**Background**

A supplier to machine builders needs a toothed belt linear axis with its stepper motor and controller on board. Builders will fit it into their own machines to shuttle light loads between stations, without a drive in the cabinet. Each machine has its own safety relay, which cuts motor power while logic power stays on.

**Goals**

- Move 4 kg horizontally over 1,000 mm, at up to 1.3 m/s and 6 m/s², with 65 N of feed force.
- Return to a position within 0.1 mm.
- Carry 1,800 N downward or 600 N sideways at the load face. The guide must last 1,000 km under the full sideways load.
- Survive a run into either end at full speed with the full load.
- Have no cable that travels with the load.
- Allow belt tensioning and guide lubrication with the axis in the machine.

**Constraints**

- Volume: 3,000 a year.
- Size: at most 1,350 mm long, 110 mm wide and 205 mm high, without the mating cables. Mass: at most 8 kg.
- Motor supply: 24 V DC, 127 W, through a T-coded 4-pin M12 plug. Logic supply and signals: an A-coded 8-pin M12 plug.
- Customers' load plates have four M4 screws at 58 x 49 mm, the 58 mm along the travel. Two 4 mm pins stand midway along the plate, 49 mm apart across the travel.
- The axis lies on a flat frame and is held by side clamps at any place along its length.
- Protection IP40, indoors, 0 to 50 °C.

# The design

**What 4 kg asks of the drive**

The slide adds about 0.46 kg to the load, so 6 m/s² takes 4.46 × 6 = 27 N plus friction. The 65 N feed force is therefore the harder case. At full speed it means 65 × 1.3 = 85 W at the belt, from a 127 W supply. An impact at full speed brings ½ × 4.46 × 1.3² = 3.8 J.

**Which way the belt stands**

The belt runs inside a 60 x 60 mm profile, above the guide. Between the carrier's deck and the profile's lips there are 56.3 − 36.5 = 19.8 mm. With level pulley axes the loop would be 26.5 mm high and would not fit. The motor would also lie sideways, and its 119 mm stack beside the 60 mm profile would make 179 mm against the 110 allowed. So the 15 mm belt stands on edge, the pulley axes are upright, and the motor stands on the drive end.

**One pulley for both ends**

The pulley has 26 teeth of 3 mm pitch. It moves the slide 78 mm a turn, so 1.3 m/s is 1,000 rpm and 65 N needs 65 × 0.0124 = 0.81 N m. With 32 teeth that becomes 0.99 N m, too near the 1.1 N m holding torque of the NEMA 23 stepper. With 20 teeth the groove roots lie at 7.95 mm radius and break into the 16 mm bore. That bore takes either the drive shaft or the idler's two flanged F688 bearings, so one sintered stainless shape serves twice. Its teeth are pressed along the axis, so the flanges are separate stampings.

The drive shaft runs in a 6900 below and a 6903 above. The upper seat's throat is 28 mm, which lets the 27.5 mm flanges drop through it into the belt's loop. The belt's pull reaches 340 N at 20 °C and an estimated 450 N at 50 °C, because the profile outgrows the belt's glass cords. Of the 450 N the lower bearing takes about 235 N and the upper 215 N. A backlash-free jaw coupling rated 3 N m joins shaft and motor directly.

**A guide sized by the sideways load**

600 N at the load face acts 57 mm above the ball races, a roll of 34 N m. By the guide's ratings (31.9 kN and 212 N m) that equals 5.1 kN, so the total is 5.75 kN. A life of 1,000 km then needs 5.75 × ∛20 = 15.6 kN of dynamic rating, which rules out miniature guides. The size 15 guide with a long carriage has 17.2 kN and gives 50 × (17.2/5.75)³ = 1,340 km in slow, smooth travel. Above 1 m/s guide makers multiply the load by at least 1.5, which leaves 1,340 / 1.5³ = 400 km. Its rail sits in a milled seat on 19 M4 screws.

The die-cast slide stands on a 16 mm wide tower on the carrier. Under 1,800 N, each side of its 28 mm bridge bends with 900 N × 16 mm. At about 6.6 mm thickness beside the tower that is 71 MPa, which A380 carries with its yield strength of about 160 MPa.

**Belt ends and tension**

The belt is cut to 781 teeth, one short of its path. That stretches it by 0.13 %, for an estimated 125 N in each run. At 20 °C and the motor's 88 N peak, the slacker run keeps at least 125 − 88 = 37 N, even with the slide beside the drive pulley. Near 0 °C the profile shrinks more than the belt, and almost nothing of this may remain. Each end lies in an aluminium frame, pressed into a six-groove plate by an M5 set screw. The ends are clamped outside the profile and then screwed to the carrier through its slot.

The idler sits in a holder that slides on two posts, 3 mm each way. An M6 screw in the end cap pulls it at the height of the belt's middle, so the pull does not tilt the holder.

**Stopping at the ends**

Two 10 mm nitrile buffers at each end meet the carrier's wings. A pair should stop the 3.8 J in about 4.3 mm, an estimate. When they touch, the slide has 5.5 mm to the drive housing, so about 1.2 mm remains. At the idler end the buffers sit on the guide posts, which take the blow past the holder into the cap.

**Closing the slot**

Bellows that fold to a tenth of the stroke would need 100 mm at each end and bring the axis to about 1,375 mm. A stainless strip, 37 x 0.1 mm, adds no length. Two magnetic strips hold it down, and it arches through the slide over two acetal deflectors. At 55 mm radius it bends with 193,000 × 0.1 / 110 = 175 MPa.

From 20 to 50 °C the aluminium outgrows the strip by about 0.2 mm. One end is therefore pushed in by 0.4 mm before it is clamped.

**Controller and wiring**

On top of the motor, the controller's 24.8 mm would raise the axis from 182 to 207 mm. It hangs on the motor's side instead, on two feet that hold it clear of the stator. Its bridges lose an estimated 2 W, which a thermal pad takes to the ribbed lid. When the load brakes, a chopper can burn 29²/8.2 = 103 W, more than the 85 W that can come back at most.

Four motor leads and an eight-wire encoder link pass through a window into the motor's rear cover. The two M12 plugs separate motor and logic power. All electronics stand still, so no cable travels.

The magnetic encoder is absolute within one turn, and the stroke is 12.8 turns. The axis therefore homes against a buffer pair after power-up.

**Processes at 3,000 a year**

This volume carries dies and moulds. The profile, carrier, idler holder and clamp bodies have constant sections and are extruded in 6063-T6, then sawn and machined. The end cap, slide, housings, rear cover and controller lid are die-cast in A380, with draft, and with 0.5 mm of stock on most milled faces. Both bearing seats in the drive housing are bored from above in one set-up. The slide cover and deflectors are moulded in acetal. Shafts and posts are turned from stainless bar. The guide, motor, belt, strip, bearings, coupling and M12 plugs are bought.

**Building and servicing**

1. The rail and magnetic strips go into the profile, and the carriage runs on with its carrier.
2. The idler end and the drive housing close the profile, with the belt laid in slack.
3. The drive pulley drops in on its shaft, the belt ends are fixed and the belt is tensioned.
4. The slide, deflectors, strip and slide cover follow. Only then are the strip's ends clamped.
5. The coupling, motor, closed controller, encoder and rear cover complete the drive end.

In the machine, the tension screw is reached from the end cap. A grease lance reaches the carriage through a plugged hole there, slanting slightly upward.

**Check against the brief**

- Stroke: met. It is 1,006 mm from buffer contact to buffer contact in nominal sizes, which leaves (1,006 − 1,000) / 2 = 3 mm free at each end. With 1,000 mm between the contacts, a slightly long buffer would already shorten the stroke. The 3 mm are 30 % of a buffer's length, far more than its moulding tolerance.
- Payload, speed and acceleration: to be tested. 27 N plus friction is well under the 65 N.
- Feed force: met at standstill, with 88 N from the holding torque. At 1.3 m/s it is to be tested, because a stepper loses torque with speed. The motor's curve at 24 V must show 0.81 N m plus friction at 1,000 rpm, or a stronger motor is needed.
- Repeatability of 0.1 mm: to be tested.
- Guide loads: 1,800 N downward is met by calculation, with 71 MPa in the slide and 31.9 kN of static rating in the guide. 1,000 km under 600 N sideways is missed at full speed, with about 400 km. That takes a second carriage, which makes the axis about 80 mm longer, still within 1,350 mm. A size 20 rail would add about 1.1 kg and break the mass limit. At the rail's foot the 600 N makes 600 × 65 = 39 N m, which on half the rail's width pulls the few M4 screws near the carriage with 39 / 0.0075 = 5.2 kN in all. This joint has to be worked out and tested, and the new guide's life must include payload, feed force and shocks.
- End impact: to be tested. The rotor, the belt and a motor that still drives add to the 3.8 J. The buffers' travel has to be worked out with them, as only 5.5 mm is free. Squeezed by 4.3 mm, a buffer swells to about 12.7 mm and touches the profile's wall. At the drive end a seat 10.4 mm high backs the buffer's whole 10 mm face, where one of 6.4 mm would leave 1.8 mm free above and below. The price is a thicker spot in the casting.
- No travelling cable: met.
- Tensioning in place: met. The belt must be set again after running in.
- Lubrication in place: to be tested, because the lance meets the carriage's port at a slant.
- Size: met, 1,222 x 97.3 x 182 mm. Mass: met by estimate, about 7.3 of 8 kg. Profile, guide and motor make 3.4 + 1.7 + 0.7 = 5.8 kg, and the other 1.5 kg would have to grow by almost half to break the limit. A second carriage, with the longer profile and rail, would take nearly all of this reserve, so the mass must then be worked out again.
- Supply and plugs: met in layout. The A-coded plug's footprint must be checked against its data sheet before boards are ordered.
- Load plate: met, with blind holes at the given places.
- Side clamping: met along the 1,145 mm of profile, by 3 mm grooves. The end pieces have none, and stand 0.4 mm clear of the frame. The buyer must be asked whether clamps are wanted there too.
- IP40: to be tested. The gaps at the slide are 0.4 to 0.5 mm.
- 0 to 50 °C: to be tested, for motor heat, belt tension and strip slack. The belt's pretension for 0 °C has to be worked out first.
- Volume: met by the chosen processes.

One trade-off and one more question to the buyer remain. There is no brake, so the axis suits level mounting only. A load that overhangs the slide by more than 16.5 mm toward the drive end, 13.5 mm at buffer contact or about 9 mm in an end impact, meets the coupling housing. How far the loads reach is still to be learnt from the buyer; for more, the drive end must grow longer.

design.py (build123d, millimetres) builds the pieces and their assembly, and ends with product, the parts list, where each made piece names the folder of its shop programs. Its other words: bodies: what moves as one, the first standing still; joins: how the copies of a body hold; joints: a tree, each at 0 in the pose drawn; stops: copies that meet at the end of a range; couples: gears, screws, belts and cables; cables: drawn only; order: each copy with the way it comes from, and how far; show: about six seconds of the product at work; stands: false if it is held, hung or bolted down; mounted: what a wall, door or bench holds; bends: pressed aside as the other moves; in_place: wound, tied or threaded where it sits; carries: the load of its use; yearly: how many are made in a year; spec: the ratings, loads, sizes and flows of such a product; drives: what moves each axis; tools: tool points with their payload. Part 1 of 3:

FILE: design.py
"""Toothed belt linear axis, size 60, stroke 1000, with its stepper motor and controller on board."""
import math

from build123d import *


# ---- The axis. Heights count from the underside of the profile.
STROKE = 1000 + 2 * 3  # from buffer to buffer, with 3 mm free at each end
LENGTH = STROKE + 216
WIDTH = 60
HEIGHT = 182
CAP_T = 9
HOUSING_L = 68
PROFILE_L = LENGTH - CAP_T - HOUSING_L
PROFILE_END = CAP_T + PROFILE_L
DRIVE_X = LENGTH - WIDTH / 2
IDLER_X = 37
BUFFER_D, BUFFER_L, BUFFER_STEM_D, BUFFER_STEM_L, BUFFER_BARB = 10, 10, 4, 4.5, 0.3
BUFFER_Y, BUFFER_Z = 19.7, 34.5
BUFFERS = [(side * BUFFER_Y, BUFFER_Z) for side in (-1, 1)]
CARRIER_L = 80
SLIDE_X = PROFILE_END - BUFFER_L - CARRIER_L / 2

# ---- Screws: pitch, clearance hole, and cap head (diameter, key)
PITCH = {2.5: 0.45, 3: 0.5, 4: 0.7, 5: 0.8, 6: 1}
CLEAR = {2.5: 2.9, 3: 3.4, 4: 4.5, 6: 6.6}
CAP_HEAD = {2.5: (4.5, 2), 3: (5.5, 2.5), 4: (7, 3), 5: (8.5, 4), 6: (10, 5)}
BUTTON_HEAD = {3: (5.7, 1.65, 2), 4: (7.6, 2.2, 2.5)}
STOCK = 0.5  # on the machined faces of castings and extrusions
SET_BACK = 0.4  # of the end pieces' undersides, so that the axis rests on its profile alone
SHUT_OFF_DRAFT = 3  # cast and moulded sides lean by their draft

# ---- Profile
PROFILE_H = 60
PROFILE_WALL = 4.5
SIDE_GROOVE_ZS, GROOVE_W, GROOVE_DEPTH = (5, 37.5), 3, 2.3
SENSOR_GROOVE_Y, SENSOR_GROOVE_DEPTH = 24.75, 3
SENSOR_ROOM_W, SENSOR_ROOM_H, SENSOR_LIP_T = 4.4, 3.8, 1  # the undercut in which a slot switch clamps
SLOT_W, LIP_Z = 23, 56.3
PORT_Y, PORT_ZS, PORT_BOSS_R, PORT_THREAD = 23.5, (12.5, 52), 4.5, 13
PORTS = [(side * PORT_Y, z) for z in PORT_ZS for side in (-1, 1)]
SLEEVES, SLEEVE_D, SLEEVE_BORE, SLEEVE_L, SLEEVE_SEAT = PORTS[:2], 6, 4.3, 4, 2.6  # they centre cap and housing on the lower ports
SLEEVE_PLAY, SLEEVE_TIGHT = 0.02, 0.05  # in the profile, and in the castings
BED_W, BED_Z = 38, 59.5
MAGNET_STRIP_Y, MAGNET_STRIP_W, MAGNET_STRIP_T = 15.5, 4, 1.5
RAIL_Z, RAIL_PAD_W, RAIL_SEAT_DEPTH, RAIL_SEAT_PLAY = 7, 20, 0.5, 0.1

# ---- Ball guide SHS15LV, to its catalogue (C 17.2 kN, C0 31.9 kN, 212 N m in roll)
RAIL_W, RAIL_H, RAIL_L, RAIL_PITCH = 15, 13, STROKE + CARRIER_L + 2 * BUFFER_L, 60
RAIL_X = SLIDE_X - STROKE / 2
RAIL_HOLES = [(k - RAIL_L // RAIL_PITCH / 2) * RAIL_PITCH for k in range(RAIL_L // RAIL_PITCH + 1)]
RAIL_CBORE_D, RAIL_CBORE_DEPTH, RACE_Z, RACE_H, RACE_DEPTH = 7.5, 5.3, 8, 6, 1.5
CARRIAGE_W, CARRIAGE_L, CARRIAGE_STEEL_L, CARRIAGE_GAP, GUIDE_H = 34, 79.4, 63, 3, 24
CARRIAGE_THREAD, GREASE_Z = 4, 18.7
CARRIAGE_HOLES = [(a * 17, b * 13) for a in (-1, 1) for b in (-1, 1)]

# ---- Belt and pulleys: HTD 3M, 26 teeth, 24.83 effective diameter
BELT_PITCH, BELT_W, BELT_Z, TEETH = 3, 15, 46, 26
PITCH_R = TEETH * BELT_PITCH / (2 * math.pi)
TIP_R, BELT_BACK_R = PITCH_R - 0.38, PITCH_R + 0.86
BELT_TOOTH_W, BELT_TOOTH_H = 1.9, 1.14
PULLEY_GROOVE_DEPTH, PULLEY_GROOVE_R, PULLEY_FLANK_ANGLE, PULLEY_TIP_FILLET = 1.22, 0.97, 9, 0.25

# ---- Pulley bodies and their bearings
PULLEY_W, PULLEY_BORE, PULLEY_CHAMFER = 17, 16, 0.3
FLANGE_D, FLANGE_BORE, FLANGE_T, FLARE_R, FLARE_ANGLE = 27.5, PULLEY_BORE + 0.1, 0.61, 12.3, 12
FLANGED_HALF = PULLEY_W / 2 + FLANGE_T
BEARINGS = {"F688": (8, 16, 5, 10.6), "6900": (10, 22, 6, 13.8), "6903": (17, 30, 7, 21.2)}  # bore, outside, width, inner ring
BEARING_FIT, BEARING_RIM_D, BEARING_RIM_T, BEARING_SEAL_D = 0.01, 18, 1.1, 13.6
LOWER_BEARING_Z, UPPER_BEARING_Z, LOWER_COLLAR_D, UPPER_COLLAR_D = 28, 59, 12.5, 19.5
SHAFT_D, SHAFT_TOP, BEAD_D, BEAD_H = 8, 79, 17, 0.5

# ---- Idler and its tensioner
TAKE_UP = 3  # the holder's travel each way
HOLDER_X, HOLDER_W, HOLDER_Z, DECK_Z, HOLDER_TOP = CAP_T + TAKE_UP, 50, 26, 35, 53
HOLDER_BACK_W, HOLDER_BACK_T, HOLDER_BOSS_R = 14, 9, 5.3
POST_D, POST_PLAY, POST_HEAD_T, POST_SPIGOT_D, POST_SPIGOT_L, PRESS_FIT = 7, 0.08, 1.5, 5, 5.3, 0.03
POST_L = SLIDE_X - STROKE - CARRIER_L / 2 - BUFFER_L - CAP_T
HOLDER_L = POST_L - POST_HEAD_T - 2 * TAKE_UP
IDLER_HALF = FLANGED_HALF + BEARING_RIM_T
AXLE_D, AXLE_COLLAR_D, AXLE_FOOT_L, AXLE_TOP = BEARINGS["F688"][0], 10.5, 8.5, 58.2
CLIP_D, CLIP_GROOVE_D, CLIP_T, CLIP_MOUTH, CLIP_PLAY = 12, 6, 0.7, 5.3, 0.05
CLIP_Z = BELT_Z + IDLER_HALF + CLIP_PLAY

# ---- Carrier and belt clamps
CARRIER_Z, CARRIER_DECK_Z, CARRIER_GRIP, CARRIER_CBORE_D = RAIL_Z + GUIDE_H, 36.5, 2.6, 8
TOWER_L, TOWER_W, TOWER_TOP = 41, 16, 61
WING_YS, WING_ZS, CARRIER_REGISTER_W = (17.3, 24.7), (28.5, 40), CARRIAGE_W + 0.15
CLAMP_X, CLAMP_L, CLAMP_T, CLAMP_GROOVES, CLAMP_GROOVE_D = 30, 19, 4.6, 6, 2
CLAMP_DIMPLE_D, CLAMP_DIMPLE_DEPTH, CLAMP_PLAY = 5.2, 0.8, 0.4
CLAMP_BODY_YS, CLAMP_BODY_TOP, CLAMP_BOSS_TOP = (-17, -0.2), 55.3, 56.7
CLAMP_BOSS_Y = CLAMP_T + CLAMP_PLAY - TIP_R
CLAMP_SCREWS = [(side * 6.2, -3.6) for side in (-1, 1)]
CLAMP_THREADS = [(side * CLAMP_X + x, y) for side in (-1, 1) for x, y in CLAMP_SCREWS]
TOOTH_X = CLAMP_X + BELT_PITCH / 2
# The belt is cut one tooth short of its path: stretched by 0.13 %, it has about 125 N in each run
BELT_TEETH = round(2 * (DRIVE_X - IDLER_X - CLAMP_X) / BELT_PITCH) + TEETH + CLAMP_GROOVES - 1
SLIDE_SCREW_X, SLIDE_SCREW_THREAD = 6, 10
DOWELS, DOWEL_D, DOWEL_L, DOWEL_TIGHT, DOWEL_PLAY = [(11, 5), (-11, -5)], 3, 8, 0.03, 0.03

# ---- Slide
SLIDE_L, SLIDE_Z, SLIDE_TOP, SLIDE_CORNER, SLIDE_DRAFT = 89, 60.5, 72, 5.5, 2
SLIDE_HOLE_X, SLIDE_HOLE_Y, SLIDE_BOSS_R, PIN_HOLE_D = 29, 24.5, 3.8, 4
SLIDE_HOLES = [(k * SLIDE_HOLE_X, side * SLIDE_HOLE_Y) for k in (-1, 0, 1) for side in (-1, 1)]
PIN_HOLE_DEPTH, LOAD_THREAD = 5, 7  # all six holes are blind
SIDE_RECESS_L, SIDE_RECESS_TOP, SIDE_RECESS_DEPTH = 32, 66, 1.5
LEDGE_Y, LEDGE_Z, RIM_Y = 20.5, 69.7, 23.5
BRIDGE_L, BRIDGE_TOP, BRIDGE_CBORE_D, BRIDGE_CBORE_DEPTH = 28, 67.8, 8.2, 2.3
HOOK_X, HOOK_W, HOOK_T, HOOK_Z, BARB = 20, 5, 1.1, 64, 0.7
SWITCH_MAGNET_X, SWITCH_MAGNET_D, SWITCH_MAGNET_H = 10, 4, 3
COVER_T, COVER_GAP, COVER_EDGE_R = 2, 0.2, 3.5
HOOK_Y, LIP_GAP = LEDGE_Y + 0.15, 0.4
DEFLECTOR_L, DEFLECTOR_W, DEFLECTOR_WALL, PEG_X, PEG_Y, PEG_D, PEG_L, PEG_CRUSH = 10, 30, 1.5, 17, 4.5, 3, 4, 0.15

# ---- Cover strip
STRIP_W = 37
STRIP_T = 0.1
STRIP_CREST_Z, STRIP_BEND_R = 69, 55  # 175 MPa of bending
STRIP_ANGLE = math.degrees(math.acos(1 - (STRIP_CREST_Z - BED_Z) / (2 * STRIP_BEND_R)))
STRIP_RAMP_L = 2 * STRIP_BEND_R * math.sin(math.radians(STRIP_ANGLE))
STRIP_CLAMP_L, STRIP_CLAMP_T = 7, 1.52
STRIP_ROOF_Z, PAD_TOP = 61.5, 66
CAP_SET_X, CAP_SET_Y, HOUSING_SET_X, HOUSING_SET_Y = 13.5, 11.25, PROFILE_END + 3.8, 8.25
STRIP_START, STRIP_END = CAP_SET_X - STRIP_CLAMP_L / 2, HOUSING_SET_X + STRIP_CLAMP_L / 2

# ---- End cap
CAP_H, CAP_WALL, CAP_DRAFT = 64, 3, 1.5
PAD_W, PAD_ARC_R, PAD_FRONT_X, PAD_BACK_X = 41, 38, 2, 17.5
TONGUE_W, TONGUE_T, TONGUE_L = SLOT_W - 0.6, 4.5, 6.5  # in the profile's slot, under the strip's end
CAP_CBORE_D, CAP_CBORE_DEPTH, TENSION_CBORE_D, TENSION_CBORE_DEPTH = 8, 4.4, 11.2, 6.2
PLUG_Z, PLUG_HOLE_D, PLUG_RIM_D, PLUG_RIM_T = 18.5, 8.5, 10.8, 1
PLUG_L, PLUG_WALL, PLUG_BARB, PLUG_RING_ZS = 8.5, 1, 0.15, (3.4, 5.4)
PLUG_WINDOW_W, PLUG_WINDOW_H = 3, 1.8

# ---- Drive housing; x counts from the pulley's axis
HOUSING_FACE, HOUSING_BACK = PROFILE_END - DRIVE_X, LENGTH - DRIVE_X
HOUSING_TOP, HOUSING_LEDGE_X, HOUSING_DRAFT = 63, -30.2, 0.5
HOUSING_WALL, SHELF_Z, SHELF_T, ROOF_Z, CORE_DRAFT = 3, 31, 6, 56.5, 0.75
HOUSING_GRIP, HOUSING_CBORE_D, UPPER_THROAT_D = 21, 9, 28
SHELF_TOP = SHELF_Z + SHELF_T / 2 + 0.7
SHELF_Y, SHELF_RAMP, BUFFER_SEAT_T = 14, 2.5, 10.4  # the seat backs the buffer's whole face
TOP_POCKET_L, TOP_POCKET_W, TOP_POCKET_Z = 52, 8, 59

# ---- Coupling housing and coupling
MOTOR_Z = 109.5
ADAPTER_H = MOTOR_Z - HOUSING_TOP
ADAPTER_FLOOR, ADAPTER_WALL, ADAPTER_THROAT_D, ADAPTER_RIB_W, REGISTER_DEPTH = 5.5, 3, 27, 6, 2.5
ADAPTER_SCREWS = [(a * 21.5, b * 12.5) for a in (-1, 1) for b in (-1, 1)]
PILOT_DEPTH = UPPER_BEARING_Z + BEARINGS["6903"][2] - HOUSING_TOP + 0.05
COUPLING_D, HUB_L, SPIDER_L, HUB_SCREW_R, HUB_SCREW_Z, HUB_SCREW_SEAT = 20, 10, 10, 6.8, 4, 3

# ---- Motor, NEMA 23: holes 47.14 square, spigot 38.1
MOTOR_W, MOTOR_HOLE_PITCH, SPIGOT_D, SPIGOT_H = 56.4, 47.14, 38.1, 1.6
MOTOR_HOLES = [(a * MOTOR_HOLE_PITCH / 2, b * MOTOR_HOLE_PITCH / 2) for a in (-1, 1) for b in (-1, 1)]
MOTOR_FLAT, MOTOR_FLANGE_T, MOTOR_FRONT_H, STATOR_H, MOTOR_THREAD = 37, 5, 10, 32, 13
STATOR_Z = MOTOR_Z + MOTOR_FRONT_H
REAR_Z = STATOR_Z + STATOR_H
YOKE_D, ROTOR_D, AIR_GAP, STACK_H, STACK_Z, POLES = 50, 35, 0.2, 25, 1.5, 8
SHIELD_T, SHIELD_HUB_D, SHIELD_HUB_H, REAR_SHAFT_D = 3, 18, 6, 5
SHIELD_SPIGOT_H, GUARD_D, GUARD_BORE = 2.5, 14, 11

# ---- Rear cover, encoder and keys
REAR_H = HEIGHT - REAR_Z
REAR_SCREWS = [(a * 23.8, b * 14.3) for a in (-1, 1) for b in (-1, 1)]
REAR_WALL, REAR_CBORE_D, REAR_CBORE_DEPTH = 2.5, 6, 4.5
REAR_NOTCH_W, REAR_NOTCH_H, REAR_REGISTER_D, REAR_REGISTER_DEPTH = 31.8, 23.5, YOKE_D + 0.05, SHIELD_SPIGOT_H + 0.3
ENCODER_Z, BOARD_T, ENCODER_POST_X = 166.5, 1.6, 11
ENCODER_BOARD_W, ENCODER_BOARD_YS, ENCODER_SOCKET_Y = 30, (-15.5, 23.3), -12
SENSOR_MAGNET_D, SENSOR_MAGNET_H, SENSOR_MAGNET_Z = 6, 2.5, 161.8
MAGNET_HOLDER_D, MAGNET_HOLDER_L, MAGNET_HOLDER_SEAT = 9, 5.5, 2
SPACER_L, ENCODER_SHIELD_L, ENCODER_SHIELD_W, ENCODER_SHIELD_T = 4, 29, 16, 0.91
KEY_XS, KEY_Z, KEY_D, KEY_PLAY, KEY_PROUD = (-9, 0, 9), 168.8, 5, 0.4, 2
KEYPAD_W, KEYPAD_T, KEY_WEB_D, KEY_WEB_T = 10, 1, 7.2, 0.7

# ---- Controller; x, y count from its middle, z outward from the motor's side
BOX_W, BOX_H, BOX_R, BOX_Z, BOX_DEPTH, BOX_WALL = 42, 66, 4, 148, 14, 2
LID_SCREWS = [(a * 17, b * 29) for a in (-1, 1) for b in (-1, 1)]
LID_BOSS_R, LID_CBORE_D, LID_GRIP, LID_THREAD = 3.2, 5, 5, 6.5
LID_DEPTH, LID_CROWN_DEPTH, LID_CROWN_Y = 7.8, 10.8, 9
RIB_YS, RIB_L, RIB_T, RIB_H = [-23 + 5 * k for k in range(6)], 18, 2.6, 2
M12_X, M12_Y, M12_HOLE_D, M12_NUT_AF, M12_NUT_T = 10.5, 20, 12.3, 15, 3
M12_TIP = 97.3 - WIDTH / 2 - MOTOR_W / 2 - BOX_DEPTH
M12_FOOT_D, M12_FOOT_H, M12_STAND_OFF, M12_FLANGE_D, M12_FLANGE_AF, M12_FLANGE_T = 10.4, 3.5, 1.5, 14.4, 13, 2
# Contacts to IEC 61076-2-111 (T-coded) and IEC 61076-2-101 (A-coded): the angles count from the key, pin 1 first
M12_T_CIRCLE_D, M12_T_ANGLES = 5.8, (-45, 45, 135, -135)
M12_A_CIRCLE_D, M12_A_ANGLES = 5.5, (-33, 33, 82, 131, 180, -131, -82)
BOX_RELIEF, FOOT_X, FOOT_W, FOOT_T, FOOT_L, FOOT_SCREW_Y = 0.3, 11, 8, 5.5, 15, -17
FOOT_Y = REAR_Z + SHIELD_SPIGOT_H - BOX_Z
FOOT_SCREWS = [(side * FOOT_X, FOOT_SCREW_Y) for side in (-1, 1)]
WINDOW_W, WINDOW_H, WINDOW_Y, WINDOW_R = 13, 20, 15.5, 3
BOARD_W, BOARD_H, BOARD_NOTCH, BOARD_THREAD, BOARD_SCREWS = 36, 60, 5.2, 5.1, [(-13.8, -3), (13.8, -3)]
MOTOR_SOCKET_Y, LINK_SOCKET_Y, POWER_PIN_HOLE_D = 11, 21.5, 1.7
GAP_PAD_Y, GAP_PAD_L, GAP_PAD_H, GAP_PAD_T = -5.5, 15, 18, 2

# ---- Plugs inside
MOTOR_SOCKET = (6.9, 7.4, 9.9, 7, 0.6)  # Micro-Fit 3.0, four circuits: width, height, length, depth, wall
LINK_SOCKET = (10, 2.9, 4.25, 3, 0.5)  # JST SH, eight circuits
MOTOR_PLUG_L, LATCH_Z, LATCH_H, LINK_PLUG_L, LINK_PLUG_TIGHT = 7.7, 2.5, 0.75, 2, 0.06

UP = (Align.CENTER, Align.CENTER, Align.MIN)
DOWN = (Align.CENTER, Align.CENTER, Align.MAX)


def facing(origin, way):
    """A plane whose normal points along +x or -x, with its y axis upright."""
    return Plane(origin, x_dir=(0, way, 0), z_dir=(way, 0, 0))


def downward(z):
    return Plane((0, 0, z), x_dir=(1, 0, 0), z_dir=(0, 0, -1))


def hole(d, depth):
    Cylinder(d / 2, depth, align=DOWN, mode=Mode.SUBTRACT)


def lead_in(d, size=0.3):
    Cone(d / 2 - 0.1, d / 2 + size, size + 0.1, align=DOWN, mode=Mode.SUBTRACT)


def tap_drill(d):
    return round(d - PITCH[d], 2)


def tapped_hole(d, depth):
    """A blind thread, with two pitches of tap drill beyond it."""
    hole(d, depth)
    hole(tap_drill(d), depth + 2 * PITCH[d])


def sharp_corners(sketch):
    """The vertices at which an outline kinks."""
    ends = [(edge.position_at(end), edge.tangent_at(end)) for edge in sketch.edges() for end in (0, 1)]
    meeting = lambda vertex: [way for point, way in ends if (point - Vector(vertex)).length < 0.001]
    return [vertex for vertex in sketch.vertices() if abs(Vector.dot(*meeting(vertex))) < 0.99]


def drafted(outline, depth, angle, radius=0):
    """A prism that narrows away from its outline, with its far edges rounded."""
    prisms = []
    for face in outline.faces():
        base = Plane(face)
        with BuildPart() as prism:
            extrude(face, depth)
            draft([side for side in prism.faces() if abs(side.normal_at().dot(base.z_dir)) < 0.5], base, angle)
            if radius:
                fillet(prism.edges().group_by(Axis(base.origin, base.z_dir))[-1], radius)
        prisms.append(prism.solid())
    return Part(prisms)


def pins(plane, places, d, depth, angle):
    """Drafted round bosses or core pins."""
    with BuildPart() as pin:
        with Locations(plane), Locations(*places):
            Cone(d / 2, d / 2 - depth * math.tan(math.radians(angle)), depth, align=UP)
    return pin.part


def slab(plane, w, h, r, depth, angle, at=((0, 0),), radius=0):
    """Drafted blocks with round corners."""
    with BuildSketch(plane) as outline:
        with Locations(*at):
            RectangleRounded(w, h, r)
    return drafted(outline.sketch, depth, angle, radius)


def box_between(x0, x1, y0, y1, z0, z1, mode=Mode.ADD):
    with Locations(((x0 + x1) / 2, (y0 + y1) / 2, (z0 + z1) / 2)):
        Box(abs(x1 - x0), abs(y1 - y0), abs(z1 - z0), mode=mode)


# ======== Profile and guide

def profile_section():
    half, inner, boss = WIDTH / 2, WIDTH / 2 - PROFILE_WALL, PORT_Y - PORT_BOSS_R
    low, high = PORT_ZS[0] + PORT_BOSS_R, PORT_ZS[1] - PORT_BOSS_R
    pad, pad_top = RAIL_PAD_W / 2, RAIL_Z + RAIL_SEAT_DEPTH
    with BuildSketch() as room:
        Polygon((0, pad_top), (pad, pad_top), (pad + 2, PROFILE_WALL), (boss, PROFILE_WALL), (boss, low), (inner, low + 2), (inner, high - 2), (boss, high),
                (boss, LIP_Z), (SLOT_W / 2, LIP_Z), (SLOT_W / 2, PROFILE_H + 2), (0, PROFILE_H + 2), align=None)
        mirror(about=Plane.YZ)
        fillet(room.vertices(), 1)
    with BuildSketch() as section:
        with Locations((0, PROFILE_H / 2)):
            RectangleRounded(WIDTH, PROFILE_H, 1.2)
        add(room.sketch, mode=Mode.SUBTRACT)
        with Locations((0, BED_Z + 1)):
            RectangleRounded(BED_W, 2, 0.4, mode=Mode.SUBTRACT)
        for side in (-1, 1):
            with Locations(*[(side * half, z) for z in SIDE_GROOVE_ZS]):
                RectangleRounded(2 * GROOVE_DEPTH, GROOVE_W, 0.8, mode=Mode.SUBTRACT)
            with Locations((side * SENSOR_GROOVE_Y, PROFILE_H)):
                Rectangle(GROOVE_W, 2 * SENSOR_GROOVE_DEPTH, mode=Mode.SUBTRACT)
                with Locations((0, -SENSOR_LIP_T - SENSOR_ROOM_H / 2)):
                    RectangleRounded(SENSOR_ROOM_W, SENSOR_ROOM_H, 1.2, mode=Mode.SUBTRACT)
            with Locations((side * MAGNET_STRIP_Y, BED_Z)):
                Rectangle(MAGNET_STRIP_W + 0.3, 2 * MAGNET_STRIP_T, mode=Mode.SUBTRACT)
        # Screw ports at the core size of M4
        with Locations(*PORTS):
            Circle(tap_drill(4) / 2, mode=Mode.SUBTRACT)
    return section.sketch


def make_profile():
    with BuildPart() as profile:
        extrude(Plane.YZ * profile_section(), PROFILE_L)
        box_between(0, PROFILE_L, -(RAIL_W + RAIL_SEAT_PLAY) / 2, (RAIL_W + RAIL_SEAT_PLAY) / 2, RAIL_Z, RAIL_Z + 1, Mode.SUBTRACT)
        with Locations(*[(RAIL_X - CAP_T + x, 0, RAIL_Z) for x in RAIL_HOLES]):
            hole(4, RAIL_Z)
        with Locations(facing((0, 0, 0), -1), facing((PROFILE_L, 0, 0), 1)):
            with Locations(*PORTS):
                hole(4, PORT_THREAD)
            with Locations(*SLEEVES):
                hole(SLEEVE_D + SLEEVE_PLAY, SLEEVE_SEAT)
                lead_in(SLEEVE_D)
    return profile.part


def rail_section(play=0):
    with BuildSketch(Plane.YZ) as section:
        with Locations((0, RAIL_H / 2)):
            Rectangle(RAIL_W + 2 * play, RAIL_H + 2 * play)
        with Locations((-RAIL_W / 2, RACE_Z), (RAIL_W / 2, RACE_Z)):
            SlotOverall(RACE_H - 2 * play, 2 * (RACE_DEPTH - play), rotation=90, mode=Mode.SUBTRACT)
    return section.sketch


def make_guide_rail():
    with BuildPart() as rail:
        extrude(rail_section(), RAIL_L / 2, both=True)
        chamfer([edge for end in rail.faces().filter_by(Axis.X) for edge in end.edges()], 0.5)
        with Locations(*[(x, 0, RAIL_H) for x in RAIL_HOLES]):
            hole(CLEAR[4], RAIL_H)
            hole(RAIL_CBORE_D, RAIL_CBORE_DEPTH)
    return rail.part


def make_guide_carriage():
    with BuildPart() as carriage:
        with Locations((0, 0, CARRIAGE_GAP)):
            Box(CARRIAGE_STEEL_L, CARRIAGE_W, GUIDE_H - CARRIAGE_GAP, align=UP)
            Box(CARRIAGE_L - 2, CARRIAGE_W - 0.6, GUIDE_H - CARRIAGE_GAP - 0.5, align=UP)
            Box(CARRIAGE_L, CARRIAGE_W - 4, GUIDE_H - CARRIAGE_GAP - 1.5, align=UP)
        extrude(rail_section(0.03), CARRIAGE_L, both=True, mode=Mode.SUBTRACT)
        with Locations(*[(x, y, GUIDE_H) for x, y in CARRIAGE_HOLES]):
            hole(4, CARRIAGE_THREAD)
        with Locations(facing((CARRIAGE_L / 2, 0, GREASE_Z), 1), facing((-CARRIAGE_L / 2, 0, GREASE_Z), -1)):
            hole(1.5, 4)
    return carriage.part


def make_magnetic_strip():
    with BuildPart() as strip:
        Box(PROFILE_L - 2, MAGNET_STRIP_W, MAGNET_STRIP_T, align=UP)
    return strip.part


# ======== End cap

def end_cap_outside():
    back = facing((CAP_T, 0, 0), -1)
    with BuildPart() as pad:
        add(slab(back, PAD_W, 2 * (PAD_TOP - CAP_H) + 2, 0.8, CAP_T, CAP_DRAFT, [(0, CAP_H - 1)]))
        with Locations((PAD_FRONT_X + PAD_ARC_R, 0, 0)):
            Cylinder(PAD_ARC_R, PAD_TOP + 1, align=UP, mode=Mode.INTERSECT)
    with BuildPart() as cap:
        add(slab(back, WIDTH, CAP_H - SET_BACK, 2, CAP_T, CAP_DRAFT, [(0, (CAP_H + SET_BACK) / 2)], 0.8))
        add(pad.part)
        add(pins(Plane.YZ, PORTS, CAP_CBORE_D, CAP_CBORE_DEPTH, 3), mode=Mode.SUBTRACT)
        add(pins(Plane.YZ, [(0, BELT_Z)], TENSION_CBORE_D, TENSION_CBORE_DEPTH, 3), mode=Mode.SUBTRACT)
        add(pins(Plane.YZ, [(0, PLUG_Z)], PLUG_RIM_D + 0.4, PLUG_RIM_T, 3), mode=Mode.SUBTRACT)
        add(pins(Plane.YZ, [(0, PLUG_Z)], PLUG_HOLE_D - 0.7, CAP_T - 2, 3), mode=Mode.SUBTRACT)
    return cap.part


def end_cap_casting():
    back, rib_z, boss_r = facing((CAP_T, 0, 0), -1), sum(PORT_ZS) / 2, CAP_CBORE_D / 2 + 2
    with BuildSketch(back) as pockets:
        with Locations((0, (CAP_WALL + BED_Z - 0.5) / 2)):
            Rectangle(WIDTH - 2 * CAP_WALL, BED_Z - 0.5 - CAP_WALL)
        with Locations((0, rib_z)):
            Rectangle(WIDTH, 4, mode=Mode.SUBTRACT)
            Rectangle(CAP_WALL, 2 * CAP_H, mode=Mode.SUBTRACT)
        with Locations(*[(y + math.copysign(5, y), z + math.copysign(5, z - rib_z)) for y, z in PORTS]):
            RectangleRounded(2 * boss_r + 10, 2 * boss_r + 10, boss_r, mode=Mode.SUBTRACT)
        with Locations((0, BELT_Z + 10)):
            SlotCenterToCenter(20, TENSION_CBORE_D + 4, rotation=90, mode=Mode.SUBTRACT)
        with Locations((0, PLUG_Z)):
            Circle(PLUG_HOLE_D / 2 + 2.5, mode=Mode.SUBTRACT)
        with Locations(*[(y + math.copysign(5, y), z) for y, z in BUFFERS]):
            SlotCenterToCenter(10, POST_SPIGOT_D + 6, mode=Mode.SUBTRACT)
        with Locations((0, BED_Z)):
            Rectangle(TONGUE_W + 1, 2 * TONGUE_T + 1, mode=Mode.SUBTRACT)
        fillet(sharp_corners(pockets.sketch_local), 1.2)
    with BuildPart() as cap:
        add(end_cap_outside())
        add(drafted(pockets.sketch, CAP_T - CAP_WALL, 3, 0.8), mode=Mode.SUBTRACT)
        # The pad reaches over the strip's end, and its set screws clamp the strip on the tongue below
        add(slab(facing((CAP_T, 0, 0), 1), PAD_W, PAD_TOP - STRIP_ROOF_Z, 0.8, PAD_BACK_X - CAP_T, CAP_DRAFT, [(0, (PAD_TOP + STRIP_ROOF_Z) / 2)]))
        add(slab(facing((CAP_T, 0, 0), 1), TONGUE_W, TONGUE_T, 0.5, TONGUE_L, 1, [(0, BED_Z - TONGUE_T / 2)]))
    return cap.part


def make_end_cap():
    with BuildPart() as cap:
        add(end_cap_casting())
        with Locations(facing((0, 0, 0), -1)):
            with Locations(*PORTS):
                hole(CLEAR[4], CAP_T)
            with Locations((0, BELT_Z)):
                hole(CLEAR[6], CAP_T)
            with Locations((0, PLUG_Z)):
                hole(PLUG_HOLE_D, CAP_T)
        with Locations(facing((CAP_T, 0, 0), 1)):
            with Locations(*SLEEVES):
                hole(SLEEVE_D - SLEEVE_TIGHT, SLEEVE_L / 2)
                lead_in(SLEEVE_D)
            with Locations(*BUFFERS):
                hole(POST_SPIGOT_D, POST_SPIGOT_L + 0.4)
                hole(POST_SPIGOT_D - 0.2, POST_SPIGOT_L + 1)
                lead_in(POST_SPIGOT_D, 0.2)
        with Locations(*[(CAP_SET_X, side * CAP_SET_Y, PAD_TOP) for side in (-1, 1)]):
            hole(3, PAD_TOP - BED_Z - 1)
    return cap.part


def sealing_plug_outside():
    tight, barb = PLUG_HOLE_D / 2 + 0.03, PLUG_HOLE_D / 2 + PLUG_BARB
    with BuildPart() as plug:
        with BuildSketch(Plane.XZ):
            rings = [point for z in PLUG_RING_ZS for point in ((tight, z), (barb, z), (tight, z + 1.2))]
            Polygon((0, 0), (PLUG_RIM_D / 2, 0), (PLUG_RIM_D / 2, PLUG_RIM_T), (tight, PLUG_RIM_T), *rings, (tight, PLUG_L - 0.8), (tight - 0.5, PLUG_L), (0, PLUG_L), align=None)
        revolve(axis=Axis.Z)
    return plug.part


def sealing_plug_cup():
    with BuildPart() as cup:
        Cone(PLUG_HOLE_D / 2 - PLUG_WALL, PLUG_HOLE_D / 2 - PLUG_WALL - 0.2, PLUG_L - PLUG_WALL, align=UP)
        fillet(cup.edges().sort_by(Axis.Z)[-1], 0.5)
    return cup.part


def make_sealing_plug():
    """A deep cup with two barbed rings; a grease lance reaches the carriage through its hole."""
    with BuildPart() as plug:
        add(sealing_plug_outside())
        add(sealing_plug_cup(), mode=Mode.SUBTRACT)
        # A hook draws it out by either window behind the rim
        box_between(-PLUG_RIM_D, PLUG_RIM_D, -PLUG_WINDOW_W / 2, PLUG_WINDOW_W / 2, PLUG_RIM_T, PLUG_RIM_T + PLUG_WINDOW_H, Mode.SUBTRACT)
    return plug.part


# ======== Belt drive

def toothed_ring():
    """The pulley's section: 26 round grooves with rounded tips, for the HTD 3M belt."""
    centre, flank = TIP_R - PULLEY_GROOVE_DEPTH + PULLEY_GROOVE_R, math.radians(PULLEY_FLANK_ANGLE)
    x, y = centre - PULLEY_GROOVE_R * math.sin(flank), PULLEY_GROOVE_R * math.cos(flank)
    with BuildSketch() as groove:
        with BuildLine():
            ThreePointArc((x, y), (TIP_R - PULLEY_GROOVE_DEPTH, 0), (x, -y))
            Polyline((x, -y), (x + 1, -y - math.tan(flank)), (x + 1, y + math.tan(flank)), (x, y))
        make_face()
    with BuildSketch() as ring:
        Circle(TIP_R)
        with PolarLocations(0, TEETH):
            add(groove.sketch, mode=Mode.SUBTRACT)
        fillet(sharp_corners(ring.sketch_local), PULLEY_TIP_FILLET)
    return ring.sketch


def make_pulley():
    """One shape serves both ends: it is pressed on the drive shaft, or takes the idler's two bearings."""
    with BuildPart() as pulley:
        extrude(toothed_ring(), PULLEY_W / 2, both=True)
        Cylinder((PULLEY_BORE - BEARING_FIT) / 2, PULLEY_W, mode=Mode.SUBTRACT)
        with Locations(Plane.XY.offset(PULLEY_W / 2), downward(-PULLEY_W / 2)):
            lead_in(PULLEY_BORE, PULLEY_CHAMFER)
    return pulley.part


def flange_section(inner_r, outer_r):
    """Flat against the pulley on z = 0, then flared away from the belt."""
    flare = math.radians(FLARE_ANGLE)
    rise, back_r = (outer_r - FLARE_R) * math.tan(flare), FLARE_R - FLANGE_T * math.tan(flare / 2)
    with BuildSketch(Plane.XZ) as section:
        Polygon((inner_r, 0), (FLARE_R, 0), (outer_r, rise), (outer_r, rise + FLANGE_T / math.cos(flare)), (back_r, FLANGE_T), (inner_r, FLANGE_T), align=None)
        fillet(section.vertices().sort_by_distance((FLARE_R, 0))[0], 3 * FLANGE_T)
        fillet(section.vertices().sort_by_distance((back_r, FLANGE_T))[0], 2 * FLANGE_T)
    return section.sketch


def make_pulley_flange():
    with BuildPart() as flange:
        revolve(flange_section(FLANGE_BORE / 2, FLANGE_D / 2), Axis.Z)
    return flange.part


def drive_shaft_steps():
    """Diameter, start and end of each step, counted from the middle of the belt."""
    low, high, seat = LOWER_BEARING_Z - BELT_Z, UPPER_BEARING_Z - BELT_Z, -FLANGED_HALF - BEAD_H
    low_top, high_top = low + BEARINGS["6900"][2], high + BEARINGS["6903"][2]
    return [(BEARINGS["6900"][0] + BEARING_FIT, low, low_top), (LOWER_COLLAR_D, low_top, seat), (PULLEY_BORE + BEARING_FIT, seat, FLANGED_HALF),
            (UPPER_COLLAR_D, FLANGED_HALF, high), (BEARINGS["6903"][0] + BEARING_FIT, high, high_top), (SHAFT_D - 0.01, high_top, SHAFT_TOP - BELT_Z)]


def stepped_shaft(steps, chamfered, size):
    """Round steps (diameter, start, end), with a chamfer at each rim (diameter, z) listed."""
    with BuildPart() as shaft:
        for d, start, end in steps:
            with Locations((0, 0, start)):
                Cylinder(d / 2, end - start, align=UP)
        rims = shaft.edges().filter_by(GeomType.CIRCLE)
        chamfer([e for e in rims for d, z in chamfered if abs(e.radius - d / 2) < 0.001 and abs(e.center().Z - z) < 0.001], size)
    return shaft.part


def turned_drive_shaft(steps):
    return stepped_shaft(steps, [steps[0][:2], steps[-2][::2], steps[-1][::2]], 0.5)


def make_drive_shaft():
    with BuildPart() as shaft:
        add(turned_drive_shaft(drive_shaft_steps()))
        # The seat's end is staked over the lower flange
        with Locations((0, 0, -FLANGED_HALF)):
            Cone(PULLEY_BORE / 2 + 0.1, BEAD_D / 2, BEAD_H, align=DOWN)
    return shaft.part


def make_ring(outside, bore, thickness):
    with BuildPart() as ring:
        Cylinder(outside / 2, thickness, align=UP)
        Cylinder(bore / 2, thickness, align=UP, mode=Mode.SUBTRACT)
    return ring.part


def ball_row(size, play=0):
    _, _, width, ring = BEARINGS[size]
    with BuildPart() as row:
        with Locations((0, 0, width / 2)):
            Torus(ring / 2, width / 5 + play)
    return row.part


def make_inner_ring(size):
    bore, _, width, ring = BEARINGS[size]
    with BuildPart() as inner:
        add(make_ring(ring, bore, width))
        add(ball_row(size))
    return inner.part


def make_outer_ring(size):
    _, outside, width, ring = BEARINGS[size]
    with BuildPart() as outer:
        add(make_ring(outside, ring + 0.1, width))
        add(ball_row(size, 0.05), mode=Mode.SUBTRACT)
    return outer.part


def make_flanged_outer_ring():
    """Its rim stands on z = 0, and its seals lie below both faces."""
    with BuildPart() as ring:
        add(make_outer_ring("F688"))
        add(make_ring(BEARING_RIM_D, BEARING_SEAL_D, BEARING_RIM_T))
        with Locations(Plane.XY.offset(BEARINGS["F688"][2]), downward(0)):
            hole(BEARING_SEAL_D, 0.3)
    return ring.part


def belt_point(s, r):
    """The point at radius r, s along the pitch line from the middle of the slide toward the drive pulley."""
    span, wrap = DRIVE_X - IDLER_X, math.pi * PITCH_R
    s = (s + SLIDE_X - IDLER_X) % (2 * (span + wrap))
    way, s = (1, s) if s < span + wrap else (-1, s - span - wrap)
    turn = max(s - span, 0) / PITCH_R
    return Vector(way * (min(s, span) - span / 2 + r * math.sin(turn)), -way * r * math.cos(turn))


def make_belt():
    span = DRIVE_X - IDLER_X
    edges = []
    for k in range(round(2 * span / BELT_PITCH) + TEETH):
        s = TOOTH_X + k * BELT_PITCH
        start, end, following = (belt_point(s + step, TIP_R + 0.02) for step in (-BELT_TOOTH_W / 2, BELT_TOOTH_W / 2, BELT_PITCH - BELT_TOOTH_W / 2))
        edges += [Edge.make_three_point_arc(start, belt_point(s, TIP_R - BELT_TOOTH_H), end), Edge.make_line(end, following)]
    with BuildSketch() as back:
        SlotCenterToCenter(span, 2 * BELT_BACK_R)
    with BuildPart() as belt:
        extrude(Face(back.face().outer_wire(), [Wire(edges)]), BELT_W, dir=(0, 0, 1), clean=False)
    return belt.part


def holder_section():
    """Seen along the axis: a deck, a boss on each side for the posts, and a back wall for the tension screw."""
    with BuildSketch() as section:
        with Locations((0, HOLDER_Z)):
            Rectangle(HOLDER_W, DECK_Z - HOLDER_Z, align=(Align.CENTER, Align.MIN))
            Rectangle(HOLDER_BACK_W, HOLDER_TOP - HOLDER_Z, align=(Align.CENTER, Align.MIN))
        with Locations(*BUFFERS):
            RectangleRounded(2 * HOLDER_BOSS_R, 2 * HOLDER_BOSS_R, 3.5)
        fillet(sharp_corners(section.sketch_local), 0.6)
    return section.sketch


def make_idler_holder():
    """x counts from the idler's axis."""
    back = HOLDER_X - IDLER_X
    with BuildPart() as holder:
        extrude(Plane.YZ.offset(back) * holder_section(), HOLDER_L, dir=(1, 0, 0))
        box_between(back + HOLDER_BACK_T, HOLDER_L, -HOLDER_BACK_W / 2 - 1, HOLDER_BACK_W / 2 + 1, DECK_Z, HOLDER_TOP + 1, Mode.SUBTRACT)
        with Locations((0, 0, DECK_Z)):
            hole(AXLE_D, DECK_Z - HOLDER_Z)
            lead_in(AXLE_D)
        with Locations(facing((back, 0, BELT_Z), -1)):
            hole(6, HOLDER_BACK_T)
        with Locations(facing((back + HOLDER_L, 0, 0), 1)), Locations(*BUFFERS):
            hole(POST_D, HOLDER_L)
            lead_in(POST_D)
    return holder.part


def idler_axle_steps():
    """Diameter, start and end of each step: foot, collar and journal."""
    bearing_z = BELT_Z - IDLER_HALF
    return [(AXLE_D + PRESS_FIT, DECK_Z - AXLE_FOOT_L, DECK_Z), (AXLE_COLLAR_D, DECK_Z, bearing_z), (AXLE_D - BEARING_FIT, bearing_z, AXLE_TOP)]


def make_idler_axle():
    steps = idler_axle_steps()
    with BuildPart() as axle:
        add(stepped_shaft(steps, [steps[0][:2], steps[-1][::2]], 0.4))
        with Locations((0, 0, CLIP_Z)):
            add(make_ring(CLIP_D, CLIP_GROOVE_D, CLIP_T + CLIP_PLAY), mode=Mode.SUBTRACT)
    return axle.part


def guide_post_steps():
    """Diameter, start and end of each step, counted from the cap's back: spigot, shank and head."""
    return [(POST_SPIGOT_D + PRESS_FIT, -POST_SPIGOT_L, 0), (POST_D - POST_PLAY, 0, POST_L - POST_HEAD_T), (BUFFER_D, POST_L - POST_HEAD_T, POST_L)]


def make_guide_post():
    """Two of them guide the idler holder, and carry the buffers' force past it into the cap."""
    steps = guide_post_steps()
    with BuildPart() as post:
        add(stepped_shaft(steps, [steps[0][:2]], 0.4))
        with Locations((0, 0, POST_L)):
            hole(BUFFER_STEM_D, BUFFER_STEM_L + 0.3)
    return post.part


def make_buffer():
    """90 Shore A: a pair stops the full load from full speed, 3.8 J, in about 4.3 mm."""
    with BuildPart() as buffer:
        Cone(BUFFER_D / 2, BUFFER_D / 2 - 0.4, BUFFER_L, align=UP)
        fillet(buffer.edges().sort_by(Axis.Z)[-1], 1)
        Cylinder(BUFFER_STEM_D / 2 + 0.04, BUFFER_STEM_L - 1, align=DOWN)
        # Two barbs grip the hole
        with Locations((0, 0, -BUFFER_STEM_L), (0, 0, -BUFFER_STEM_L / 2)):
            Cone(BUFFER_STEM_D / 2 - 0.2, BUFFER_STEM_D / 2 + BUFFER_BARB, BUFFER_STEM_L / 3, align=UP)
    return buffer.part


# ======== Drive housing and coupling housing

def drive_housing_outside():
    parting = HOUSING_FACE - STOCK
    depth, bore_depth = HOUSING_BACK - parting, HOUSING_BACK - HOUSING_FACE - HOUSING_GRIP
    rise = (HOUSING_BACK - HOUSING_LEDGE_X) * math.tan(math.radians(HOUSING_DRAFT))
    with BuildPart() as housing:
        add(slab(facing((parting, 0, 0), 1), WIDTH, PAD_TOP - SET_BACK, 1.5, depth, HOUSING_DRAFT, [(0, (PAD_TOP + SET_BACK) / 2)], 0.8))
        # Behind the strip's ledge the top drops to the seat of the coupling housing
        with BuildSketch(Plane.XZ):
            Polygon((HOUSING_LEDGE_X + STOCK, HOUSING_TOP + 0.3 + rise), (HOUSING_BACK, HOUSING_TOP + 0.3), (HOUSING_BACK, PAD_TOP), (HOUSING_LEDGE_X + STOCK, PAD_TOP), align=None)
        extrude(amount=WIDTH, both=True, mode=Mode.SUBTRACT)
        add(pins(facing((HOUSING_BACK, 0, 0), -1), PORTS, HOUSING_CBORE_D, bore_depth, CORE_DRAFT), mode=Mode.SUBTRACT)
        add(pins(facing((HOUSING_BACK - bore_depth, 0, 0), -1), PORTS, CLEAR[4] - 0.2, HOUSING_GRIP / 2, 1.5), mode=Mode.SUBTRACT)
    return housing.part


def drive_housing_casting():
    parting = HOUSING_FACE - STOCK
    mouth, boss_r = facing((parting, 0, 0), 1), 5.3
    shelf = [(SHELF_Y + SHELF_RAMP, SHELF_Z - SHELF_T / 2), (SHELF_Y + 2 * SHELF_RAMP, BUFFER_Z - BUFFER_SEAT_T / 2), (WIDTH, BUFFER_Z - BUFFER_SEAT_T / 2),
             (WIDTH, BUFFER_Z + BUFFER_SEAT_T / 2), (SHELF_Y + SHELF_RAMP, BUFFER_Z + BUFFER_SEAT_T / 2), (SHELF_Y, SHELF_Z + SHELF_T / 2)]
    with BuildSketch(mouth) as rooms:
        with Locations((0, (HOUSING_WALL + ROOF_Z) / 2)):
            Rectangle(WIDTH - 2 * HOUSING_WALL, ROOF_Z - HOUSING_WALL)
        # The shelf holds the lower bearing, and rises at both sides to back the buffers
        Polygon(*shelf, *[(-y, z) for y, z in shelf[::-1]], align=None, mode=Mode.SUBTRACT)
        with Locations(*[(y + math.copysign(5, y), z + 5) for y, z in PORTS[2:]]):
            RectangleRounded(2 * boss_r + 10, 2 * boss_r + 10, boss_r, mode=Mode.SUBTRACT)
        with Locations(*[(y + math.copysign(5, y), z) for y, z in PORTS[:2]]):
            SlotCenterToCenter(10, 2 * boss_r, mode=Mode.SUBTRACT)
        fillet(sharp_corners(rooms.sketch_local), 1.8)
    with BuildPart() as housing:
        add(drive_housing_outside())
        add(drafted(rooms.sketch, HOUSING_BACK - parting - HOUSING_WALL, CORE_DRAFT, 0.8), mode=Mode.SUBTRACT)
        pocket_h = STRIP_ROOF_Z - BED_Z + 0.4
        add(slab(mouth, BED_W + 1, pocket_h, 0.6, STRIP_END - DRIVE_X - parting + 0.1, 1, [(0, BED_Z - 0.14 + pocket_h / 2)]), mode=Mode.SUBTRACT)
        add(pins(mouth, PORTS, CLEAR[4] - 0.2, HOUSING_GRIP / 2 + STOCK, 1.5), mode=Mode.SUBTRACT)
        # Pockets behind the profile and under the coupling housing thin the upper corners
        add(slab(mouth, 6.6, 3.4, 1.2, 9, 2, [(side * (PORT_Y + 0.7), PROFILE_H - 2) for side in (-1, 1)]), mode=Mode.SUBTRACT)
        add(slab(downward(PAD_TOP), TOP_POCKET_L, TOP_POCKET_W, 3, PAD_TOP - TOP_POCKET_Z, 3, [(0, -PORT_Y + 1), (0, PORT_Y - 1)], 1), mode=Mode.SUBTRACT)
    return housing.part


def make_drive_housing():
    with BuildPart() as housing:
        add(drive_housing_casting())
        box_between(HOUSING_FACE - 1, HOUSING_FACE, -WIDTH, WIDTH, -1, PAD_TOP + 1, Mode.SUBTRACT)
        box_between(HOUSING_LEDGE_X, HOUSING_BACK + 1, -WIDTH, WIDTH, HOUSING_TOP, PAD_TOP + 1, Mode.SUBTRACT)
        with Locations((0, 0, HOUSING_TOP)):
            # The upper bearing slips down to its ledge and locates the shaft; the lower one floats
            hole(BEARINGS["6903"][1], HOUSING_TOP - UPPER_BEARING_Z)
            lead_in(BEARINGS["6903"][1])
            hole(UPPER_THROAT_D, HOUSING_TOP - BELT_Z)
            hole(BEARINGS["6900"][1], HOUSING_TOP - SHELF_Z + SHELF_T)
            with Locations(*ADAPTER_SCREWS):
                hole(4, HOUSING_TOP - BELT_Z)
        with Locations((0, 0, SHELF_TOP)):
            lead_in(BEARINGS["6900"][1], 0.7)
        with Locations(*[(HOUSING_SET_X - DRIVE_X, side * HOUSING_SET_Y, PAD_TOP) for side in (-1, 1)]):
            hole(3, PAD_TOP - BED_Z - 1)
        with Locations(facing((HOUSING_FACE, 0, 0), -1)):
            with Locations(*PORTS):
                hole(CLEAR[4], HOUSING_GRIP + 1)
            with Locations(*SLEEVES):
                hole(SLEEVE_D - SLEEVE_TIGHT, SLEEVE_L / 2)
                lead_in(SLEEVE_D)
            with Locations(*BUFFERS):
                hole(BUFFER_STEM_D, BUFFER_STEM_L + 0.3)
    return housing.part


def coupling_housing_outside():
    with BuildPart() as housing:
        add(slab(downward(ADAPTER_H + STOCK), WIDTH, WIDTH, 1.8, ADAPTER_H + 2 * STOCK, HOUSING_DRAFT))
        add(pins(Plane.XY.offset(-STOCK), MOTOR_HOLES, 7.5, ADAPTER_H - MOTOR_THREAD - 6, 1.5), mode=Mode.SUBTRACT)
    return housing.part


def coupling_housing_casting():
    top, inside, boss_r = downward(ADAPTER_H + STOCK), WIDTH - 2 * ADAPTER_WALL, 4.8
    with BuildSketch(top) as room:
        Rectangle(inside, inside)
        with Locations(*[(x + math.copysign(3, x), y + math.copysign(3, y)) for x, y in MOTOR_HOLES]):
            RectangleRounded(2 * boss_r + 6, 2 * boss_r + 6, boss_r, mode=Mode.SUBTRACT)
        # Four ribs carry the motor's register
        with PolarLocations(SPIGOT_D / 2 - STOCK + 6, 4):
            RectangleRounded(12, ADAPTER_RIB_W - 1, 1, mode=Mode.SUBTRACT)
        fillet(sharp_corners(room.sketch_local), 2)
    with BuildPart() as housing:
        add(coupling_housing_outside())
        add(drafted(room.sketch, ADAPTER_H + STOCK - ADAPTER_FLOOR, 1, 0.8), mode=Mode.SUBTRACT)
        add(pins(top, MOTOR_HOLES, 3.8, MOTOR_THREAD, 2), mode=Mode.SUBTRACT)
    return housing.part


def make_coupling_housing():
    with BuildPart() as housing:
        add(coupling_housing_casting())
        Box(2 * WIDTH, 2 * WIDTH, ADAPTER_H, align=UP, mode=Mode.INTERSECT)
        with Locations(downward(0)):
            hole(BEARINGS["6903"][1], PILOT_DEPTH)
            lead_in(BEARINGS["6903"][1])
            hole(ADAPTER_THROAT_D, ADAPTER_FLOOR)
            with Locations(*ADAPTER_SCREWS):
                hole(CLEAR[4], ADAPTER_FLOOR)
        with Locations((0, 0, ADAPTER_H)):
            hole(SPIGOT_D + 0.05, REGISTER_DEPTH)
            lead_in(SPIGOT_D + 0.05)
            with Locations(*MOTOR_HOLES):
                tapped_hole(5, MOTOR_THREAD)
    return housing.part

def make_coupling_hub():
    with BuildPart() as hub:
        Cylinder(COUPLING_D / 2, HUB_L, align=UP)
        with BuildSketch(Plane.XY.offset(HUB_L)):
            Circle(COUPLING_D / 2)
            Circle(5, mode=Mode.SUBTRACT)
            add(jaws(90), mode=Mode.INTERSECT)
        extrude(amount=SPIDER_L - 1)
        Cylinder(SHAFT_D / 2, HUB_L, align=UP, mode=Mode.SUBTRACT)
        # The slit, and the screw that draws it shut
        box_between(0, COUPLING_D, -0.5, 0.5, 0, HUB_L, Mode.SUBTRACT)
        with Locations(Plane.XZ), Locations((HUB_SCREW_R, HUB_SCREW_Z, 0)):
            hole(2.5, COUPLING_D)
            Cylinder(CLEAR[2.5] / 2, COUPLING_D, align=UP, mode=Mode.SUBTRACT)
            with Locations((0, 0, HUB_SCREW_SEAT)):
                Cylinder(2.5, COUPLING_D, align=UP, mode=Mode.SUBTRACT)
    return hub.part


def jaws(angle):
    """Two opposite sectors of 45 degrees."""
    spread = COUPLING_D * math.tan(math.radians(22.5))
    with BuildSketch() as sectors:
        with PolarLocations(0, 2, angle):
            Polygon((1, spread / COUPLING_D), (1, -spread / COUPLING_D), (COUPLING_D, -spread), (COUPLING_D, spread), align=None)
    return sectors.sketch


def make_coupling_spider():
    with BuildPart() as spider:
        with BuildSketch():
            Circle(COUPLING_D / 2 - 0.2)
            add(jaws(0) + jaws(90), mode=Mode.SUBTRACT)
            Circle(4.9)
        extrude(amount=SPIDER_L)
    return spider.part


# ======== Carrier, slide and cover strip

def carrier_section():
    """As extruded, with stock in the register and on top. The two wings meet the buffers."""
    register, (inner, outer), (low, high), tower, top = CARRIER_REGISTER_W / 2 - STOCK, WING_YS, WING_ZS, TOWER_W / 2, TOWER_TOP + STOCK
    with BuildSketch() as section:
        Polygon((0, CARRIER_Z - STOCK), (register, CARRIER_Z - STOCK), (register, low), (outer, low), (outer, high), (inner, high), (inner, CARRIER_DECK_Z), (tower, CARRIER_DECK_Z),
                (tower, top), (0, top), align=None)
        mirror(about=Plane.YZ)
        fillet(sharp_corners(section.sketch_local), 0.4)
    return section.sketch


def make_carrier():
    with BuildPart() as carrier:
        extrude(Plane.YZ * carrier_section(), CARRIER_L / 2, both=True)
        box_between(-CARRIER_L, CARRIER_L, -WIDTH, WIDTH, 0, TOWER_TOP, Mode.INTERSECT)
        # The register that takes the guide carriage; its side is pushed against the carriage's ground datum face
        box_between(-CARRIER_L, CARRIER_L, -CARRIER_REGISTER_W / 2, CARRIER_REGISTER_W / 2, 0, CARRIER_Z, Mode.SUBTRACT)
        # The tower is cut away where the belt clamps stand
        for side in (-1, 1):
            box_between(side * TOWER_L / 2, side * CARRIER_L, -TOWER_W / 2 - 1, TOWER_W / 2 + 1, CARRIER_DECK_Z, TOWER_TOP + 1, Mode.SUBTRACT)
        with Locations(*[(x, y, CARRIER_DECK_Z + 1) for x, y in CARRIAGE_HOLES]):
            hole(CLEAR[4], CARRIER_DECK_Z + 1 - CARRIER_Z)
            hole(CARRIER_CBORE_D, CARRIER_DECK_Z + 1 - CARRIER_Z - CARRIER_GRIP)
        with Locations(*[(x, y, CARRIER_DECK_Z) for x, y in CLAMP_THREADS]):
            hole(3, CARRIER_DECK_Z - CARRIER_Z)
        with Locations((-SLIDE_SCREW_X, 0, TOWER_TOP), (SLIDE_SCREW_X, 0, TOWER_TOP)):
            tapped_hole(4, SLIDE_SCREW_THREAD)
        with Locations(*[(x, y, TOWER_TOP) for x, y in DOWELS]):
            hole(DOWEL_D - DOWEL_TIGHT, DOWEL_L / 2 + 0.5)
            hole(DOWEL_D - 0.2, DOWEL_L / 2 + 1.1)
        with Locations(*[(a * PEG_X, b * PEG_Y, TOWER_TOP) for a in (-1, 1) for b in (-1, 1)]):
            hole(PEG_D, PEG_L + 0.5)
    return carrier.part


def clamp_body_section():
    """A closed frame round the belt's end and its toothed plate; the thick side takes the screws."""
    outer, inner = CLAMP_BODY_YS
    with BuildSketch() as section:
        Polygon((outer, CARRIER_DECK_Z), (inner, CARRIER_DECK_Z), (inner, CLAMP_BOSS_TOP), (CLAMP_BOSS_Y, CLAMP_BOSS_TOP), (CLAMP_BOSS_Y, CLAMP_BODY_TOP), (outer, CLAMP_BODY_TOP), align=None)
        fillet(section.vertices(), 0.5)
        with Locations(((CLAMP_BOSS_Y - BELT_BACK_R) / 2, BELT_Z)):
            RectangleRounded(CLAMP_BOSS_Y + BELT_BACK_R, BELT_W + CLAMP_PLAY, 0.3, mode=Mode.SUBTRACT)
    return section.sketch


def make_clamp_body():
    with BuildPart() as body:
        extrude(Plane.YZ * clamp_body_section(), CLAMP_L / 2, both=True)
        with Locations(*[(x, y, CLAMP_BOSS_TOP) for x, y in CLAMP_SCREWS]):
            hole(CLEAR[3], CLAMP_BOSS_TOP - CARRIER_DECK_Z)
        with Locations(Plane.XZ), Locations((0, BELT_Z, -CLAMP_BOSS_Y)):
            hole(5, CLAMP_BODY_YS[1] - CLAMP_BOSS_Y)
    return body.part


def belt_clamp_section():
    with BuildSketch() as section:
        with Locations((0, -CLAMP_T / 2)):
            RectangleRounded(CLAMP_L, CLAMP_T, 0.4)
        with Locations((0, 1 - BELT_TOOTH_H - 0.06)), GridLocations(BELT_PITCH, 0, CLAMP_GROOVES, 1):
            SlotCenterPoint((0, 0.5), (0, 1), CLAMP_GROOVE_D, mode=Mode.SUBTRACT)
    return section.sketch


def make_belt_clamp():
    """Its grooves face +z and take the belt's teeth; the set screw seats in the dimple behind."""
    with BuildPart() as clamp:
        extrude(Plane.XZ * belt_clamp_section(), BELT_W / 2, both=True)
        with Locations(downward(-CLAMP_T)):
            hole(CLAMP_DIMPLE_D, CLAMP_DIMPLE_DEPTH)
    return clamp.part


def under_strip(drop):
    """All that lies under the strip's arch, lowered by drop; x counts from the middle of the slide."""
    with BuildPart() as ramp:
        with Locations((0, 0, STRIP_CREST_Z - STRIP_BEND_R)):
            Cylinder(STRIP_BEND_R - drop, WIDTH, rotation=(90, 0, 0))
    return ramp.part


def slide_outside():
    parting, half, end = Plane.XY.offset(SLIDE_Z - STOCK), WIDTH / 2, SLIDE_L / 2
    with BuildSketch(parting) as rims:
        Polygon((-end, RIM_Y), (end, RIM_Y), (end, half - SLIDE_CORNER + 0.5), (end - SLIDE_CORNER, half), (SLIDE_CORNER - end, half), (-end, half - SLIDE_CORNER + 0.5), align=None)
        fillet(rims.vertices(), 0.6)
    with BuildPart() as bridge:
        add(slab(parting, BRIDGE_L, 2 * RIM_Y + 2, 1, BRIDGE_TOP - SLIDE_Z + STOCK, SLIDE_DRAFT))
        add(under_strip(0.4), mode=Mode.INTERSECT)
    with BuildPart() as slide:
        add(drafted(rims.sketch, SLIDE_TOP - SLIDE_Z + 2 * STOCK, SLIDE_DRAFT))
        add(slab(parting, SLIDE_L - 2 * (COVER_T + 0.8), 5, 1, LEDGE_Z - SLIDE_Z + STOCK, SHUT_OFF_DRAFT, [(0, LEDGE_Y + 2.5)]))
        add(pins(parting, [p for p in SLIDE_HOLES if p[1] > 0], 2 * SLIDE_BOSS_R, SLIDE_TOP - SLIDE_Z + 2 * STOCK, SLIDE_DRAFT))
        mirror(about=Plane.XZ)
        add(bridge.part)
        add(pins(downward(BRIDGE_TOP), [(-SLIDE_SCREW_X, 0), (SLIDE_SCREW_X, 0)], BRIDGE_CBORE_D + 0.4, BRIDGE_CBORE_DEPTH, 3), mode=Mode.SUBTRACT)
        add(pins(downward(SLIDE_TOP + STOCK), SLIDE_HOLES, 2.8, PIN_HOLE_DEPTH + STOCK, 2), mode=Mode.SUBTRACT)
    return slide.part
